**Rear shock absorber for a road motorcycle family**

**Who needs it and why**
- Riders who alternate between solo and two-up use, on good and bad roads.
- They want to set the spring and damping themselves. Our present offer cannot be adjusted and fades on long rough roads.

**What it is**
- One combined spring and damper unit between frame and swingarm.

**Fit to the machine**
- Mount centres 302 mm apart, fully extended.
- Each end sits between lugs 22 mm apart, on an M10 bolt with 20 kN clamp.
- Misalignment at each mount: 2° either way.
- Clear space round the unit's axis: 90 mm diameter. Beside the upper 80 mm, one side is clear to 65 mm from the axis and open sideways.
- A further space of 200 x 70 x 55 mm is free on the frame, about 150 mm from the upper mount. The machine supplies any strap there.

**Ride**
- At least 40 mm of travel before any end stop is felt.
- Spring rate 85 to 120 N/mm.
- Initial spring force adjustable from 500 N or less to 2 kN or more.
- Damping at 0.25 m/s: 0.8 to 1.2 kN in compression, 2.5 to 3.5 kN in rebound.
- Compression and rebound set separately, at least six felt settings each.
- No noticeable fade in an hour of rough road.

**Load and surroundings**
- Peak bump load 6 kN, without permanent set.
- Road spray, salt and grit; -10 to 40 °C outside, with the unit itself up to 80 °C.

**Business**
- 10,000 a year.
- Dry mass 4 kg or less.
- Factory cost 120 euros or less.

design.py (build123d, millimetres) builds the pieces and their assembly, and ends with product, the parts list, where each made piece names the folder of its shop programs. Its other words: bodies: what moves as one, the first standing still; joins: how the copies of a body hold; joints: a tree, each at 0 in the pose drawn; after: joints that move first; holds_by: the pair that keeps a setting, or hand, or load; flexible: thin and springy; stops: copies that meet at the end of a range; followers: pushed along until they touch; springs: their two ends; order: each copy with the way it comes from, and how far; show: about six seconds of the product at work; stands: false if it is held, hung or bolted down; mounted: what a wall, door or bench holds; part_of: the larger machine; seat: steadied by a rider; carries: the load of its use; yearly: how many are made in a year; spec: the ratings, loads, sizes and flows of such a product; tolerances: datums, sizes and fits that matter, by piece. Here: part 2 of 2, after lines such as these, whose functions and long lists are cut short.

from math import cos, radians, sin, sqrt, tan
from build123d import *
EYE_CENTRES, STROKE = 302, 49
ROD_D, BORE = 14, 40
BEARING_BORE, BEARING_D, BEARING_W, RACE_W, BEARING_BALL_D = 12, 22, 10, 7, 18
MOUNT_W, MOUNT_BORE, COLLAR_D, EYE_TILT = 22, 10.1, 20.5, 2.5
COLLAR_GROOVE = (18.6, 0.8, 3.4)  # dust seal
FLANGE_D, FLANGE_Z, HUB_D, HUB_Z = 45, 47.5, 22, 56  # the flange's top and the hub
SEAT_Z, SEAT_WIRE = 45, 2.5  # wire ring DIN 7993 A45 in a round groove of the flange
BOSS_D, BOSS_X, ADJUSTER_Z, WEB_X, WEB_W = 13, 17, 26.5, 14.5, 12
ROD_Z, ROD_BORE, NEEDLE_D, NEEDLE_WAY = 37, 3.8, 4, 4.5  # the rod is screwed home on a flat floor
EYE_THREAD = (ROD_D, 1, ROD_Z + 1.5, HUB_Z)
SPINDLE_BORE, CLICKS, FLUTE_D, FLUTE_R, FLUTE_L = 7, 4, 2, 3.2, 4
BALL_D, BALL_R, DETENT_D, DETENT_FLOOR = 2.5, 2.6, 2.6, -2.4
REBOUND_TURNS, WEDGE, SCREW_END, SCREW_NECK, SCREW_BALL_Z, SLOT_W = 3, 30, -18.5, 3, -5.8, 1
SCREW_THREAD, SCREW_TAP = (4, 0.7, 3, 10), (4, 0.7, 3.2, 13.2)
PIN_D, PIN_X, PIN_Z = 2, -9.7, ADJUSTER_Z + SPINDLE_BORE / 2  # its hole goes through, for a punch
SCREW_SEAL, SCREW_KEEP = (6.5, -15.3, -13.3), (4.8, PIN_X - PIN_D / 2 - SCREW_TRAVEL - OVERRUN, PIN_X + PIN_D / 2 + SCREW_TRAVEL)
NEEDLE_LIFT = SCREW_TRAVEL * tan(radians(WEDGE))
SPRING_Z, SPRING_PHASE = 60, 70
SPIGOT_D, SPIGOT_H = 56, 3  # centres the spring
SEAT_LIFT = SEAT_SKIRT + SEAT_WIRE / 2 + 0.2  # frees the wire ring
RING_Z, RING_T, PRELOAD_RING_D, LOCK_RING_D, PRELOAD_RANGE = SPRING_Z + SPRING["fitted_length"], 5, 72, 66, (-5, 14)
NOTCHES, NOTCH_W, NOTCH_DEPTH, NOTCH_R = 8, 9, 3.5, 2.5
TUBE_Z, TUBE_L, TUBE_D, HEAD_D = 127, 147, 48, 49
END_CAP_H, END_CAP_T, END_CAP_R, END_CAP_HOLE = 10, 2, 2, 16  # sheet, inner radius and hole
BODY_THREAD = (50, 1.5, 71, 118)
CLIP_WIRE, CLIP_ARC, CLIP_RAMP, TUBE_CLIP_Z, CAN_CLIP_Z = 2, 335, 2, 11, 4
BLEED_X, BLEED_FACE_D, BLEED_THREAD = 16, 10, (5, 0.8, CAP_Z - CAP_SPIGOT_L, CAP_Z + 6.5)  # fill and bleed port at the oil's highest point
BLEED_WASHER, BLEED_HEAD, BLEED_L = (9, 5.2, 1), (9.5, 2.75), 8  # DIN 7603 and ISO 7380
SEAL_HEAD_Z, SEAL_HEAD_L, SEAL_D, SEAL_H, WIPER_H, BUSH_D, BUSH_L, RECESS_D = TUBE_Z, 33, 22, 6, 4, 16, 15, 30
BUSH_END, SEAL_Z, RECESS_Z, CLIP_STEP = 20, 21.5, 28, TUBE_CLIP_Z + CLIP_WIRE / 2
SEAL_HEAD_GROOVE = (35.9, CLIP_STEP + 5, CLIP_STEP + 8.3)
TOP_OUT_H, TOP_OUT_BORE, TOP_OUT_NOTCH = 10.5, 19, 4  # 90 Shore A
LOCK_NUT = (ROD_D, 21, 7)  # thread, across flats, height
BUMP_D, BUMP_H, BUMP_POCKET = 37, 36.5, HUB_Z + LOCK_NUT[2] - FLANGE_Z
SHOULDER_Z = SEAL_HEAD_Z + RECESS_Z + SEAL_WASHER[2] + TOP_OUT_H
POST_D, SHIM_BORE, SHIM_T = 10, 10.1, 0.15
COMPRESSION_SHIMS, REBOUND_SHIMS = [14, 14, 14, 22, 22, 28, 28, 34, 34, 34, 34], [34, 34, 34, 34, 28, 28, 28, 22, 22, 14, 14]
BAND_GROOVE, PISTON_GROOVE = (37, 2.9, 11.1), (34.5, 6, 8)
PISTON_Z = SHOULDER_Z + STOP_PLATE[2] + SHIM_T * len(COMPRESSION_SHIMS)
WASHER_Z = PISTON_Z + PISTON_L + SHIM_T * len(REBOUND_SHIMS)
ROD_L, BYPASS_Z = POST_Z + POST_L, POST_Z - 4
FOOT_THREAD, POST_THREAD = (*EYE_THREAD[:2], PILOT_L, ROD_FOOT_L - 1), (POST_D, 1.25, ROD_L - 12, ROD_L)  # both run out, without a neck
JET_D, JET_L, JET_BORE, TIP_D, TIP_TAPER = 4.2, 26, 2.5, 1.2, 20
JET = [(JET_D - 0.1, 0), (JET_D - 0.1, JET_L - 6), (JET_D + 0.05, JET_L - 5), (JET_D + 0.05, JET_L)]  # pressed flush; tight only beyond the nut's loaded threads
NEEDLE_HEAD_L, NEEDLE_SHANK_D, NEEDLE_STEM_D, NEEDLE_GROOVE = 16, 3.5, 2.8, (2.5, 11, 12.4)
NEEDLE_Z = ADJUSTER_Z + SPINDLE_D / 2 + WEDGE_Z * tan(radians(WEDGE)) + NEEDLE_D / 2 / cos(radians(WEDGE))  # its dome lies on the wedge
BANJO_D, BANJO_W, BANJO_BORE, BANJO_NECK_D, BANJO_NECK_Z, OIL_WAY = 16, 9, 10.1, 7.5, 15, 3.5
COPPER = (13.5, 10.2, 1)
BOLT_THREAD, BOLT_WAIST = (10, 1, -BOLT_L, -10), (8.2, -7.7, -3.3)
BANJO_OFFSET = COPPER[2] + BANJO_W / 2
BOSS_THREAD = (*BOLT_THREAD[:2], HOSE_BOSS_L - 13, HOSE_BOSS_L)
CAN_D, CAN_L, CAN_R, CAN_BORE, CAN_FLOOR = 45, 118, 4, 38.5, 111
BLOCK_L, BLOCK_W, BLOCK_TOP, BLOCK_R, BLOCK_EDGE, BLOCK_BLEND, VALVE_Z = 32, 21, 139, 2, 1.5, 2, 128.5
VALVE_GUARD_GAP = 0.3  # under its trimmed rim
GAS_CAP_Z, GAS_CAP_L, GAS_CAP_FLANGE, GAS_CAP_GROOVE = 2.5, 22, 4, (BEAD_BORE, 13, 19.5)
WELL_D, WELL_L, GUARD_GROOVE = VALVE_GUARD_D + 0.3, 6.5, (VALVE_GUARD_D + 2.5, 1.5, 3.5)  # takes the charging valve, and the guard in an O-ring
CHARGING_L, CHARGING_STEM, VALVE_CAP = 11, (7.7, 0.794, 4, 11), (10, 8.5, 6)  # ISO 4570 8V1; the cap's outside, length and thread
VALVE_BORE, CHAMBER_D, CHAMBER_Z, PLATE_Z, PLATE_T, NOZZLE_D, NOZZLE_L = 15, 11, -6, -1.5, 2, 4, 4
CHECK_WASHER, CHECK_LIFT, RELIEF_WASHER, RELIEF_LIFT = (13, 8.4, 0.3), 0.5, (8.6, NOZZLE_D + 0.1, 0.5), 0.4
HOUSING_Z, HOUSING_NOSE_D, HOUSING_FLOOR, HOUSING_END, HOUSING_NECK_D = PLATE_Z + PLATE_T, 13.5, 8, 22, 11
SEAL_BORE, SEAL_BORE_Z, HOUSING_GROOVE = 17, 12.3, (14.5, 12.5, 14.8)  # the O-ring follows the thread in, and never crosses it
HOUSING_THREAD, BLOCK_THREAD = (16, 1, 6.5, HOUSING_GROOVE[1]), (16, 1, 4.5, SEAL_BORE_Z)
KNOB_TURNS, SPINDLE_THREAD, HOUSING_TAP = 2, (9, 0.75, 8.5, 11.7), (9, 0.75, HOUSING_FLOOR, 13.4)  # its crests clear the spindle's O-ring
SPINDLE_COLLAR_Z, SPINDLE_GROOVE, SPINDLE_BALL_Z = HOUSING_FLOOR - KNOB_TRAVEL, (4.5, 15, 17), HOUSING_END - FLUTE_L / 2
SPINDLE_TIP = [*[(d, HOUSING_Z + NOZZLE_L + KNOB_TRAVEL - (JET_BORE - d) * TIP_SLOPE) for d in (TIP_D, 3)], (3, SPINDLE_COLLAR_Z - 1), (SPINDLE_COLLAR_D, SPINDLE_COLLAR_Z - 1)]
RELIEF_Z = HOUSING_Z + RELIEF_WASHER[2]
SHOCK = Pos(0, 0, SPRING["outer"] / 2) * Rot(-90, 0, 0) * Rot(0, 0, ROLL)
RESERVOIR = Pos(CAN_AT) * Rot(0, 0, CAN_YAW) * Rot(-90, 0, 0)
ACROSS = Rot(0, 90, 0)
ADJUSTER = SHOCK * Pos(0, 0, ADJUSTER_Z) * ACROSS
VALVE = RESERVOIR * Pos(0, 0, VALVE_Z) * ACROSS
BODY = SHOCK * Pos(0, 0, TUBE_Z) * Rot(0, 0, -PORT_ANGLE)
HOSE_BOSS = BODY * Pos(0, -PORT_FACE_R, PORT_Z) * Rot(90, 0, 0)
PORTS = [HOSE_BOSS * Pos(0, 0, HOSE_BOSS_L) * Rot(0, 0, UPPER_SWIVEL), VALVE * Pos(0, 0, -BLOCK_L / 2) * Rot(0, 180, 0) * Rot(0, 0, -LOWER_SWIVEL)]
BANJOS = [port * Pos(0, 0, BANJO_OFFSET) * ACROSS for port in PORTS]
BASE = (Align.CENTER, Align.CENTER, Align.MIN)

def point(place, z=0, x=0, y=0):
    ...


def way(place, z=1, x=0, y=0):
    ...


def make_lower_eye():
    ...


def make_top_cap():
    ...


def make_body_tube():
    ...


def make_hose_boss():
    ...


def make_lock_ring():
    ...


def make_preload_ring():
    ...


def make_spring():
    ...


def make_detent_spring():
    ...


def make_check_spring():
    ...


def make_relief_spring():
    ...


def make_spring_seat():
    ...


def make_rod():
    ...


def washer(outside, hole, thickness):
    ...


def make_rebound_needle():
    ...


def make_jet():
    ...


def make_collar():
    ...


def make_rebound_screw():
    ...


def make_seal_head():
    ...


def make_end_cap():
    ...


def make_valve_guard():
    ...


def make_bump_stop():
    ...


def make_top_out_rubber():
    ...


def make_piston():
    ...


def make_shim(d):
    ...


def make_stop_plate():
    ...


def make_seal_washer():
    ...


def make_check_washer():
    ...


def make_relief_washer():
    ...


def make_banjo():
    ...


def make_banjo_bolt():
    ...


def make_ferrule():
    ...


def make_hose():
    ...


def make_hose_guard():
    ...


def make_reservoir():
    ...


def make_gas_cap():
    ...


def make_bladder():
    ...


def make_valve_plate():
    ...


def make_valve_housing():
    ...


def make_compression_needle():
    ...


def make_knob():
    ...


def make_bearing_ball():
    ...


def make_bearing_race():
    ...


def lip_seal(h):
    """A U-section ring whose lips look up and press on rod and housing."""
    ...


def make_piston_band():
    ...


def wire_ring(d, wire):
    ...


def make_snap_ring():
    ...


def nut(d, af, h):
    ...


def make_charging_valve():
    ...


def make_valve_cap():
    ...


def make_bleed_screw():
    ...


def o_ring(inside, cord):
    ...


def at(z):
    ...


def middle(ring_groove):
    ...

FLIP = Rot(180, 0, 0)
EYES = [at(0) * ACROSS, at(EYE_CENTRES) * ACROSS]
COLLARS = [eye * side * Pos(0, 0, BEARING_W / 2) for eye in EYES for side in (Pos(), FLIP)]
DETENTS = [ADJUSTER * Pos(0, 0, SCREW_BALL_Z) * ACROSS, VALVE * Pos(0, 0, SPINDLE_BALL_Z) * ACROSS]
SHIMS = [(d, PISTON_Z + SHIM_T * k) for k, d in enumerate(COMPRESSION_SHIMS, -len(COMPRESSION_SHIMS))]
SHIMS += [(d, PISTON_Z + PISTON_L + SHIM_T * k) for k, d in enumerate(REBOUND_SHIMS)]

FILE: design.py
GAS_END = RESERVOIR * Pos(0, 0, GAS_CAP_Z)
WELL = GAS_END * Pos(0, 0, WELL_L) * FLIP

BLEED = at(EYE_CENTRES) * Pos(BLEED_X, 0, BLEED_THREAD[3])

if __name__ == "__main__":
    def copies(piece, places):
        return [place * piece for place in places]

    def shims(size):
        return copies(make_shim(size), [at(z) for d, z in SHIMS if d == size])

    assembly = Compound(children=[
        BODY * make_body_tube(),  # Body tube-1
        at(EYE_CENTRES) * make_top_cap(),  # Top cap-1

        HOSE_BOSS * make_hose_boss(),  # Hose boss-1
        BLEED * washer(*BLEED_WASHER),  # Bleed washer-1
        BLEED * Pos(0, 0, BLEED_WASHER[2]) * make_bleed_screw(),  # Bleed screw-1
        at(RING_Z) * make_preload_ring(),  # Preload ring-1
        at(RING_Z + RING_T) * Rot(0, 0, 180 / NOTCHES) * make_lock_ring(),  # Lock ring-1
        at(SPRING_Z) * Rot(0, 0, SPRING_PHASE) * make_spring(),  # Spring-1
        at(SEAT_Z) * make_spring_seat(),  # Spring seat-1
        at(SEAT_Z) * Rot(0, 0, 90) * wire_ring(FLANGE_D, SEAT_WIRE),  # Seat clip-1
        at(0) * make_lower_eye(),  # Lower eye-1
        *copies(make_bearing_race(), EYES),  # Bearing race
        *copies(make_bearing_ball(), EYES),  # Bearing ball
        *copies(make_snap_ring(), [place * Pos(0, 0, (RACE_W - BEARING_W) / 2) for place in COLLARS]),  # Snap ring
        *copies(make_collar(), COLLARS),  # Collar
        *copies(o_ring(18, 2), [place * middle(COLLAR_GROOVE) for place in COLLARS]),  # Dust ring
        at(ROD_Z) * make_rod(),  # Rod-1
        at(HUB_Z) * nut(*LOCK_NUT),  # Lock nut-1
        at(FLANGE_Z) * make_bump_stop(),  # Bump stop-1
        at(TUBE_Z - END_CAP_T + END_CAP_H) * FLIP * make_end_cap(),  # End cap-1
        at(SEAL_HEAD_Z) * make_seal_head(),  # Seal head-1
        at(SEAL_HEAD_Z) * middle(SEAL_HEAD_GROOVE) * o_ring(35, 2.5),  # Head O-ring-1
        at(SEAL_HEAD_Z + WIPER_H) * FLIP * lip_seal(WIPER_H),  # Wiper-1
        at(SEAL_HEAD_Z + BUSH_END - BUSH_L) * washer(BUSH_D, ROD_D + 0.03, BUSH_L),  # Guide bush-1
        at(SEAL_HEAD_Z + SEAL_Z) * lip_seal(SEAL_H),  # Rod seal-1
        at(SEAL_HEAD_Z + RECESS_Z) * make_seal_washer(),  # Seal washer-1
        at(SHOULDER_Z - TOP_OUT_H) * make_top_out_rubber(),  # Top-out rubber-1
        *copies(wire_ring(BORE, CLIP_WIRE), [at(TUBE_Z + TUBE_CLIP_Z), RESERVOIR * Pos(0, 0, CAN_CLIP_Z)]),  # Circlip
        at(SHOULDER_Z) * make_stop_plate(),  # Stop plate-1
        *shims(34),  # Face shim
        *shims(28),  # Middle shim
        *shims(22),  # Small shim
        *shims(14),  # Clamp shim
        at(PISTON_Z) * make_piston(),  # Piston-1
        at(PISTON_Z) * middle(PISTON_GROOVE) * o_ring(34, 1.5),  # Piston O-ring-1
        at(PISTON_Z) * make_piston_band(),  # Piston band-1
        at(WASHER_Z) * washer(20, 10.5, 2),  # Piston washer-1
        at(WASHER_Z + 2) * nut(POST_D, 16, 8.4),  # Piston nut-1
        at(ROD_Z + ROD_L - JET_L) * make_jet(),  # Jet-1
        at(NEEDLE_Z) * make_rebound_needle(),  # Rebound needle-1
        at(NEEDLE_Z) * middle(NEEDLE_GROOVE) * o_ring(2.5, 1),  # Needle O-ring-1
        ADJUSTER * make_rebound_screw(),  # Rebound screw-1
        SHOCK * Pos(PIN_X, -WEB_W / 2, PIN_Z) * Rot(-90, 0, 0) * Cylinder(PIN_D / 2, WEB_W, align=BASE),  # Keeper pin-1
        ADJUSTER * middle(SCREW_SEAL) * o_ring(6.5, 1.5),  # Screw O-ring-1
        VALVE * middle(SPINDLE_GROOVE) * o_ring(4.5, 1.5),  # Spindle O-ring-1
        *copies(make_detent_spring(), [place * Pos(0, 0, DETENT_FLOOR) for place in DETENTS]),  # Detent spring
        *copies(Sphere(BALL_D / 2), [place * Pos(0, 0, BALL_R) for place in DETENTS]),  # Detent ball
        *copies(make_banjo(), BANJOS),  # Banjo
        *copies(make_ferrule(), [place * Pos(0, 0, BANJO_NECK_Z) for place in BANJOS]),  # Ferrule
        *copies(make_banjo_bolt(), [port * Pos(0, 0, 2 * BANJO_OFFSET) for port in PORTS]),  # Banjo bolt
        *copies(washer(*COPPER), [port * Pos(0, 0, z) for port in PORTS for z in (0, COPPER[2] + BANJO_W)] + [WELL]),  # Copper washer
        Pos() * make_hose(),  # Hose-1
        Pos() * make_hose_guard(),  # Hose guard-1
        RESERVOIR * make_reservoir(),  # Reservoir-1
        GAS_END * make_gas_cap(),  # Gas cap-1
        GAS_END * Pos(0, 0, GAS_CAP_GROOVE[1]) * make_bladder(),  # Bladder-1
        WELL * Pos(0, 0, COPPER[2]) * make_charging_valve(),  # Charging valve-1
        WELL * Pos(0, 0, COPPER[2] + CHARGING_STEM[3] - VALVE_CAP[2]) * make_valve_cap(),  # Valve cap-1
        GAS_END * middle(GUARD_GROOVE) * o_ring(24.5, 1.5),  # Guard O-ring-1
        WELL * Pos(0, 0, VALVE_GUARD_GAP) * make_valve_guard(),  # Valve guard-1
        VALVE * Pos(0, 0, CHAMBER_Z) * make_check_spring(),  # Check spring-1
        VALVE * Pos(0, 0, PLATE_Z - CHECK_WASHER[2]) * make_check_washer(),  # Check washer-1
        VALVE * Pos(0, 0, PLATE_Z) * make_valve_plate(),  # Valve plate-1
        VALVE * Pos(0, 0, HOUSING_Z) * make_relief_washer(),  # Relief washer-1
        VALVE * Pos(0, 0, RELIEF_Z) * make_relief_spring(),  # Relief spring-1
        VALVE * make_valve_housing(),  # Valve housing-1
        VALVE * middle(HOUSING_GROOVE) * o_ring(14, 1.5),  # Housing O-ring-1
        VALVE * make_compression_needle(),  # Compression needle-1
        VALVE * make_knob(),  # Knob-1
    ])


def made(name, material, finish, **more):
    return {name: {"folder": name.lower().replace(" ", "_").replace("-", "_"), "material": material, "finish": finish, **more}}


def screwed(male, thread, place=Pos()):
    return {"male": male, "d": thread[0], "pitch": thread[1], "from": point(place, thread[2]), "to": point(place, thread[3])}


def put(names, direction=None, travel=40, **more):
    return {"put": names.split(", "), **({"from": direction, "travel": travel} if direction else {}), **more}


def group(name, *steps):
    return {"group": name, "steps": list(steps)}


def mount(eye):
    """Fits the bearing, between its snap rings, and its two collars into the lower (0) or upper (1) eye."""
    a, b = 2 * eye + 1, 2 * eye + 2
    steps = [put(f"Snap ring-{b}", way(COLLARS[b - 1])), put(f"Bearing race-{eye + 1}, Bearing ball-{eye + 1}", way(EYES[eye])), put(f"Snap ring-{a}", way(EYES[eye]))]
    for k in (a, b):
        steps += [group(f"collar {k}", put(f"Collar-{k}"), put(f"Dust ring-{k}", way(COLLARS[k - 1]))), put(f"@collar {k}", way(COLLARS[k - 1]))]
    return steps


def detent(k):
    return [put(f"Detent spring-{k}", way(DETENTS[k - 1])), put(f"Detent ball-{k}", way(DETENTS[k - 1]))]


UP, DOWN, OUT, GAS = way(SHOCK), way(SHOCK, -1), way(VALVE), way(RESERVOIR, -1)
SHIM_KINDS = {34: "Face shim", 28: "Middle shim", 22: "Small shim", 14: "Clamp shim"}
SHIM_NAMES = [f"{SHIM_KINDS[d]}-{sum(size == d for size, _ in SHIMS[:k + 1])}" for k, (d, _) in enumerate(SHIMS)]
ALLOY, FREE_CUTTING, WELDABLE, NBR = "aluminium 6061-T6", "free-cutting steel 11SMnPb30", "structural steel S355", "rubber NBR"
YELLOW_ZINC, BRIGHT_ZINC, BLACK_ZINC = "#878053 zinc steel", "#b5a266 zinc steel", "#3a3835 zinc steel"
BALL_LIFT = BALL_R + BALL_D / 2 - SPINDLE_BORE / 2
RING_TURNS = [travel / BODY_THREAD[1] * 360 for travel in PRELOAD_RANGE]
VALVE_AXIS = Pos(0, 0, VALVE_Z) * ACROSS
KNOB_SHUT = {"compression": 180 * KNOB_TURNS}
ROD_NAMES = ["Rod-1", "Jet-1", "Stop plate-1", *SHIM_NAMES, "Piston-1", "Piston O-ring-1", "Piston band-1", "Piston washer-1", "Piston nut-1"]

product = {
    "name": "Rear shock absorber with remote reservoir", "yearly": 10000, "part_of": "motorcycle",
    "stands": False, "mounted": ["Collar-3", "Collar-4"],
    "pieces": {
        **made("Body tube", WELDABLE, YELLOW_ZINC, threads=[screwed(True, BODY_THREAD)]),
        **made("Top cap", WELDABLE, YELLOW_ZINC, threads=[screwed(False, BLEED_THREAD, Pos(BLEED_X, 0, 0))]),
        **made("Hose boss", WELDABLE, YELLOW_ZINC, threads=[screwed(False, BOSS_THREAD)]),
        **made("Preload ring", WELDABLE, YELLOW_ZINC, threads=[screwed(False, (*BODY_THREAD[:2], -SPIGOT_H, RING_T))]),
        **made("Lock ring", WELDABLE, YELLOW_ZINC, threads=[screwed(False, (*BODY_THREAD[:2], 0, RING_T))]),
        **made("Spring", "spring steel", "#f5c428 paint"),
        **made("Spring seat", "aluminium A380", "#a9a8a2 aluminium"),
        **made("Lower eye", ALLOY, "aluminium", threads=[screwed(False, EYE_THREAD), screwed(False, SCREW_TAP, Pos(0, 0, ADJUSTER_Z) * ACROSS)]),
        **made("Collar", FREE_CUTTING, "blackened steel"),
        **made("Rod", "alloy steel 42CrMo4", "chrome", threads=[screwed(True, FOOT_THREAD), screwed(True, POST_THREAD)]),
        **made("Bump stop", NBR, "black rubber"),
        **made("End cap", "steel DC01", BLACK_ZINC),
        **made("Seal head", ALLOY, "aluminium"),
        **made("Seal washer", "steel DC01", "steel"),
        **made("Top-out rubber", NBR, "black rubber"),
        **made("Stop plate", WELDABLE, "steel"),
        **{name: made(name, "spring steel", "steel", flexible=True)[name] for name in SHIM_KINDS.values()},
        **made("Piston", "sintered steel", "steel"),
        **made("Jet", "brass C360", "brass"),
        **made("Rebound needle", "stainless steel 303", "stainless steel"),
        **made("Rebound screw", FREE_CUTTING, BLACK_ZINC, threads=[screwed(True, SCREW_THREAD)]),
        **made("Detent spring", "stainless steel 304", "stainless steel"),
        **made("Banjo", FREE_CUTTING, BRIGHT_ZINC),
        **made("Ferrule", "cold-heading steel C10C", BRIGHT_ZINC, set=True),
        **made("Banjo bolt", "bolt steel 23MnB4", "zinc steel", threads=[screwed(True, BOLT_THREAD)]),
        **made("Reservoir", ALLOY, "aluminium", threads=[screwed(False, (*BOLT_THREAD[:2], -BLOCK_L / 2, CHAMBER_Z), VALVE_AXIS), screwed(False, BLOCK_THREAD, VALVE_AXIS)]),
        **made("Gas cap", ALLOY, "aluminium", threads=[screwed(False, (*BOLT_THREAD[:2], WELL_L, GAS_CAP_L))]),
        **made("Bladder", NBR, "black rubber"),
        **made("Valve guard", "steel DC01", YELLOW_ZINC),
        **made("Check spring", "spring steel", "steel"),
        **made("Check washer", "spring steel", "steel"),
        **made("Valve plate", "brass C360", "brass"),
        **made("Valve housing", "brass C360", "#34302c brass", threads=[screwed(True, HOUSING_THREAD), screwed(False, HOUSING_TAP)]),
        **made("Compression needle", "stainless steel 303", "stainless steel", threads=[screwed(True, SPINDLE_THREAD)]),
        **made("Knob", ALLOY, "#2a5a96 anodised aluminium"),
        **made("Relief washer", "spring steel", "steel"),
        **made("Relief spring", "spring steel", "steel"),
        **{name: {"bought": "spherical plain bearing GE12 12x22x10, PTFE lined", "material": "bearing steel", "finish": "steel"} for name in ("Bearing race", "Bearing ball")},
        "Guide bush": {"bought": "wrapped bush 14x16x15, PTFE lined", "material": "bronze", "finish": "bronze"},
        "Piston band": {"bought": "slit PTFE wear ring 40x37x8", "material": "PTFE", "finish": "#6b5238 plastic", "flexible": True},
        "Rod seal": {"bought": "U-cup rod seal 14x22x6 NBR", "material": NBR, "finish": "black rubber"},
        "Wiper": {"bought": "rod wiper 14x22x4 NBR", "material": NBR, "finish": "black rubber"},
        "Circlip": {"bought": "round wire circlip for bore 40 x 2", "material": "spring steel", "finish": "steel", "flexible": True},
        "Seat clip": {"bought": "round wire ring DIN 7993 A45, zinc flake coated", "material": "spring steel", "finish": "zinc steel", "flexible": True},
        "Snap ring": {"bought": "snap ring SB22 for bores", "material": "spring steel", "finish": "steel", "flexible": True},
        "Keeper pin": {"bought": "grooved pin ISO 8740 2x12", "material": "stainless steel", "finish": "stainless steel"},
        "Bleed screw": {"bought": "ISO7380 M5x8", "finish": "zinc steel"}, "Bleed washer": {"bought": "sealing washer DIN 7603 A 5x9x1", "material": "copper", "finish": "copper"},
        "Copper washer": {"bought": "sealing washer DIN 7603 A 10x13.5x1", "material": "copper", "finish": "copper"},
        "Hose": {"bought": "braided oil hose NBR 6 x 12, 200 bar", "material": NBR, "finish": "black rubber", "flexible": True},
        "Hose guard": {"bought": "ribbed hose guard 12 x 16.5", "material": "TPE", "finish": "black plastic", "flexible": True},
        "Charging valve": {"bought": "tank valve 8V1, M10x1", "material": "brass", "finish": "nickel", "threads": [screwed(True, (*BOLT_THREAD[:2], -CHARGING_L, 0)), screwed(True, CHARGING_STEM)]},
        "Valve cap": {"bought": "sealing valve cap 8V1", "material": "brass", "finish": "nickel", "threads": [screwed(False, (*CHARGING_STEM[:2], 0, VALVE_CAP[2]))]},
        "Lock nut": {"bought": "ISO4035 M14x1"}, "Piston nut": {"bought": "ISO4032 M10x1.25"}, "Piston washer": {"bought": "ISO7089 M10"},
        "Detent ball": {"bought": "BALL 2.5"},
        "Dust ring": {"bought": "ORING 18x2"}, "Head O-ring": {"bought": "ORING 35x2.5"}, "Piston O-ring": {"bought": "ORING 34x1.5"},
        "Needle O-ring": {"bought": "ORING 2.5x1"}, "Spindle O-ring": {"bought": "ORING 4.5x1.5"}, "Housing O-ring": {"bought": "ORING 14x1.5"},
        "Screw O-ring": {"bought": "ORING 6.5x1.5"}, "Guard O-ring": {"bought": "ORING 24.5x1.5"},
    },
    "bodies": {
        "body": ["Body tube-1"],
        "rod": [*ROD_NAMES, "Lower eye-1", "Lock nut-1", "Bump stop-1", "Bearing race-1", "Snap ring-1", "Snap ring-2", "Keeper pin-1", "Seat clip-1"],
        "lower ball": ["Bearing ball-1", "Collar-1", "Collar-2", "Dust ring-1", "Dust ring-2"], "upper ball": ["Bearing ball-2", "Collar-3", "Collar-4", "Dust ring-3", "Dust ring-4"],
        "seat": ["Spring seat-1"], "preload ring": ["Preload ring-1"], "lock ring": ["Lock ring-1"],
        "rebound screw": ["Rebound screw-1", "Screw O-ring-1"], "rebound ball": ["Detent ball-1"],
        "rebound needle": ["Rebound needle-1", "Needle O-ring-1"],
        "knob": ["Compression needle-1", "Knob-1", "Spindle O-ring-1"], "knob ball": ["Detent ball-2"],
        "check washer": ["Check washer-1"], "relief washer": ["Relief washer-1"],
    },
    "joins": [
        ["Top cap-1", "Body tube-1", "weld"], ["Hose boss-1", "Body tube-1", "weld"],  # CO2 arc welds, oil-tight
        ["Bearing race-1", "Lower eye-1", "press"], ["Bearing race-2", "Top cap-1", "press"], *[[f"Collar-{k + 1}", f"Bearing ball-{k // 2 + 1}", "press"] for k in range(4)],
        ["End cap-1", "Body tube-1", "press"], ["Guide bush-1", "Seal head-1", "press"], ["Wiper-1", "Seal head-1", "press"], ["Top-out rubber-1", "Seal head-1", "press"],
        ["Circlip-1", "Body tube-1", "snap"], ["Circlip-2", "Reservoir-1", "snap"], ["Piston band-1", "Piston-1", "snap"], ["Bladder-1", "Gas cap-1", "snap"],
        *[[f"Snap ring-{k + 1}", ("Lower eye-1", "Top cap-1")[k // 2], "snap"] for k in range(4)],
        ["Seat clip-1", "Lower eye-1", "snap"], ["Valve guard-1", "Guard O-ring-1", "press"], ["Bladder-1", "Reservoir-1", "press"],
        ["Piston nut-1", "Rod-1", "glue"], ["Valve housing-1", "Reservoir-1", "glue"],  # thread locker; 22 and 10 Nm
        ["Bump stop-1", "Rod-1", "press"], ["Jet-1", "Rod-1", "press"], ["Keeper pin-1", "Lower eye-1", "press"], ["Knob-1", "Compression needle-1", "press"],
        *[[f"Ferrule-{k}", other, "crimp"] for k in (1, 2) for other in (f"Banjo-{k}", "Hose-1")], ["Hose guard-1", "Hose-1", "press"],
    ],

    "joints": [
        # The rod can also be turned in the body to line up the eyes, and the shims bend off their ports
        {"name": "stroke", "type": "slide", "on": "body", "moves": "rod", "at": point(SHOCK, PISTON_Z), "axis": UP, "range": [0, STROKE]},
        {"name": "lower pivot", "type": "ball", "on": "rod", "moves": "lower ball", "at": point(EYES[0]), "axis": way(EYES[0]), "range": [-EYE_TILT, EYE_TILT]},
        {"name": "upper pivot", "type": "ball", "on": "body", "moves": "upper ball", "at": point(EYES[1]), "axis": way(EYES[1]), "range": [-EYE_TILT, EYE_TILT]},
        {"name": "seat", "type": "hinge", "on": "rod", "moves": "seat", "at": point(SHOCK, SEAT_Z), "axis": UP, "holds_by": ["Spring seat-1", "Seat clip-1"]},
        # The rings' range is the spring's working one; run right back to the tube's head they leave it 7 mm slack, enough to lift the seat off its wire ring
        {"name": "lock", "type": "screw", "on": "body", "moves": "lock ring", "at": point(SHOCK, RING_Z), "axis": UP, "pitch": BODY_THREAD[1], "range": [-RING_TURNS[1], -RING_TURNS[0]],
         "after": {"preload": RING_TURNS[1]}, "holds_by": ["Lock ring-1", "Preload ring-1"]},
        {"name": "preload", "type": "screw", "on": "body", "moves": "preload ring", "at": point(SHOCK, RING_Z), "axis": DOWN, "pitch": BODY_THREAD[1],
         "range": RING_TURNS, "after": {"lock": -RING_TURNS[0]}, "holds_by": ["Preload ring-1", "Lock ring-1"]},
        {"name": "rebound", "type": "screw", "on": "rod", "moves": "rebound screw", "at": point(ADJUSTER), "axis": way(ADJUSTER), "pitch": SCREW_THREAD[1],
         "range": [-180 * REBOUND_TURNS, 180 * REBOUND_TURNS], "holds_by": ["Detent ball-1", "Lower eye-1"]},
        {"name": "needle", "type": "slide", "on": "rod", "moves": "rebound needle", "at": point(SHOCK, NEEDLE_Z), "axis": UP, "range": [-NEEDLE_LIFT, NEEDLE_LIFT], "holds_by": "load"},
        {"name": "compression", "type": "screw", "on": "body", "moves": "knob", "at": point(VALVE), "axis": -OUT, "pitch": SPINDLE_THREAD[1],
         "range": [-180 * KNOB_TURNS, 180 * KNOB_TURNS], "holds_by": ["Detent ball-2", "Valve housing-1"]},
        {"name": "rebound click", "type": "slide", "on": "rebound screw", "moves": "rebound ball", "at": point(DETENTS[0]), "axis": way(DETENTS[0]), "range": [-BALL_LIFT, 0]},
        {"name": "knob click", "type": "slide", "on": "knob", "moves": "knob ball", "at": point(DETENTS[1]), "axis": way(DETENTS[1]), "range": [-BALL_LIFT, 0]},
        {"name": "refill", "type": "slide", "on": "body", "moves": "check washer", "at": point(VALVE, PLATE_Z), "axis": -OUT, "range": [0, CHECK_LIFT], "holds_by": "load"},
        {"name": "relief", "type": "slide", "on": "body", "moves": "relief washer", "at": point(VALVE, HOUSING_Z), "axis": OUT, "range": [0, RELIEF_LIFT], "holds_by": "load"},
    ],
    "stops": [
        {"joint": "stroke", "at": 0, "between": ["Stop plate-1", "Top-out rubber-1"]}, {"joint": "stroke", "at": TUBE_Z - END_CAP_T - FLANGE_Z - BUMP_H, "between": ["Bump stop-1", "End cap-1"]},  # met at 41; the rest of the stroke crushes it
        {"joint": "rebound", "at": -180 * REBOUND_TURNS, "between": ["Rebound screw-1", "Keeper pin-1"]},
        {"joint": "needle", "at": NEEDLE_LIFT, "between": ["Rebound needle-1", "Jet-1"]},
        {"joint": "compression", "at": -180 * KNOB_TURNS, "between": ["Compression needle-1", "Valve housing-1"]},
        {"joint": "compression", "at": 180 * KNOB_TURNS, "between": ["Compression needle-1", "Valve plate-1"]},
        {"joint": "refill", "at": 0, "between": ["Check washer-1", "Valve plate-1"]}, {"joint": "refill", "at": CHECK_LIFT, "between": ["Check washer-1", "Reservoir-1"]},
        {"joint": "relief", "at": 0, "between": ["Relief washer-1", "Valve plate-1"]},
    ],
    "followers": [
        {"joint": "needle", "between": ["Rebound needle-1", "Rebound screw-1"], "toward": -1},  # oil pressure keeps it on the wedge
        {"joint": "rebound click", "between": ["Detent ball-1", "Lower eye-1"], "toward": 1},
        {"joint": "knob click", "between": ["Detent ball-2", "Valve housing-1"], "toward": 1},
    ],
    "springs": [
        {"copy": "Spring-1", "from": ["seat", point(SHOCK, SPRING_Z)], "to": ["preload ring", point(SHOCK, RING_Z)]},
        {"copy": "Detent spring-1", "from": ["rebound screw", point(DETENTS[0], DETENT_FLOOR)], "to": ["rebound ball", point(DETENTS[0], BALL_R - BALL_D / 2)]},
        {"copy": "Detent spring-2", "from": ["knob", point(DETENTS[1], DETENT_FLOOR)], "to": ["knob ball", point(DETENTS[1], BALL_R - BALL_D / 2)]},
        {"copy": "Check spring-1", "from": ["body", point(VALVE, CHAMBER_Z)], "to": ["check washer", point(VALVE, PLATE_Z - CHECK_WASHER[2])]},
        {"copy": "Relief spring-1", "from": ["relief washer", point(VALVE, RELIEF_Z)], "to": ["knob", point(VALVE, SPINDLE_TIP[-1][1])]},
    ],
    "order": [
        put("Body tube-1"), put("Top cap-1", UP), put("Hose boss-1", way(HOSE_BOSS)), *mount(1),
        put("Lock ring-1", DOWN, 140), put("Preload ring-1", DOWN, 140),
        group("reservoir",
              put("Reservoir-1"), put("Check spring-1", OUT), put("Check washer-1", OUT), put("Valve plate-1", OUT), put("Relief washer-1", OUT), put("Relief spring-1", OUT),
              group("valve", put("Compression needle-1"), put("Spindle O-ring-1", OUT), *detent(2),
                    put("Valve housing-1", OUT, aside={"Detent ball-2": way(DETENTS[1], -2 * BALL_LIFT)}), put("Housing O-ring-1", OUT)),
              put("@valve", OUT), put("Knob-1", OUT),
              group("bladder", put("Gas cap-1"), put("Bladder-1", -GAS), put("Copper washer-5", GAS), put("Charging valve-1", GAS), put("Guard O-ring-1", GAS)),
              put("@bladder", GAS, 120), put("Circlip-2", GAS)),  # the cap is held 3 mm further in while its circlip is fitted
        group("hose", put("Hose-1"), put("Hose guard-1", along="Hose-1"),
              *[put(f"{name}-{k + 1}", way(BANJOS[k], -1)) for k in (0, 1) for name in ("Ferrule", "Banjo")]),
        put("Copper washer-1", way(PORTS[0])), put("@hose", way(PORTS[0])), put("Copper washer-2", way(PORTS[0])), put("Banjo bolt-1", way(PORTS[0])),
        put("Copper washer-3", OUT), put("@reservoir", OUT), put("Copper washer-4", -OUT), put("Banjo bolt-2", -OUT),
        group("rod",
              put("Rod-1"), put("Jet-1", UP),
              group("head", put("Seal head-1"), put("Guide bush-1", DOWN), put("Wiper-1", DOWN), put("Rod seal-1", UP), put("Seal washer-1", UP),
                    put("Top-out rubber-1", UP), put("Head O-ring-1", UP)),
              put("@head", UP, 90), put("Stop plate-1", UP),
              *[put(name, UP) for name in SHIM_NAMES[:len(COMPRESSION_SHIMS)]],
              group("piston", put("Piston-1"), put("Piston O-ring-1", UP), put("Piston band-1", UP)), put("@piston", UP),
              *[put(name, UP) for name in SHIM_NAMES[len(COMPRESSION_SHIMS):]], put("Piston washer-1", UP), put("Piston nut-1", UP)),
        put("@rod", DOWN, 90), put("Circlip-1", DOWN, 110), put("End cap-1", DOWN, 110),  # the seal head is held 12 mm further in while its circlip is fitted
        put("Bump stop-1", DOWN, 60), put("Lock nut-1", DOWN),  # the bump stop is slid up the rod until the nut is locked against the eye
        group("needle", put("Rebound needle-1"), put("Needle O-ring-1", DOWN)), put("@needle", DOWN, 150),
        group("eye", put("Lower eye-1"), *mount(0),
              group("screw", put("Rebound screw-1"), put("Screw O-ring-1", way(ADJUSTER, -1)), *detent(1)),
              put("@screw", way(ADJUSTER, -1)), put("Keeper pin-1", way(SHOCK, 0, y=1))),
        put("@eye", DOWN),
        # With both adjusters open and the bladder at its own shape, the oil side is evacuated and filled through the bleed port; then the bladder is charged
        put("Bleed washer-1", UP), put("Bleed screw-1", UP), put("Valve cap-1", GAS), put("Valve guard-1", GAS),
        put("Spring-1", DOWN, 260), put("Spring seat-1", DOWN, 90), put("Seat clip-1", DOWN, 70, aside={"Spring seat-1": UP * SEAT_LIFT}),
    ],
    "tolerances": {  # jet and end cap hold by their press fits alone
        "Rod": {"features": [{"at": [0, 0, ROD_L - 2], "d": JET_D, "size": [0, 0.02]}]},
        "Jet": {"features": [{"at": [0, 0, JET_L - 2], "d": JET[-1][0], "size": "h7"}]},
        "End cap": {"features": [{"at": [0, 0, END_CAP_T], "d": TUBE_D - 2 * END_CAP_T, "size": [-0.2, 0]}]},
    },
    "carries": [{"on": ["Bearing ball-1"], "newtons": 8000, "way": UP}],  # spring, gas and bump stop at full stroke
    "spec": {
        "grams": 3300,
        "loads": [{"in": "Body tube-1", "bar": 85}, {"in": "Reservoir-1", "bar": 20}],
        "flows": [{"of": "oil", "bar": 10, "in": point(SHOCK, RING_Z), "out": point(RESERVOIR, CAN_FLOOR - 3), "open": {**KNOB_SHUT, **opened}, "shut": KNOB_SHUT}
                  for opened in ({"compression": -180 * KNOB_TURNS}, {"relief": RELIEF_LIFT}, {"refill": CHECK_LIFT})],
    },
    "show": [
        {"move": {"stroke": STROKE}, "seconds": 0.8}, {"move": {"stroke": 0}, "seconds": 1.3},
        {"move": {"compression": 270, "rebound": 360}, "seconds": 1.2},
        {"move": {"stroke": 0.7 * STROKE}, "seconds": 1}, {"move": {"stroke": 0}, "seconds": 1.7},
    ],
}
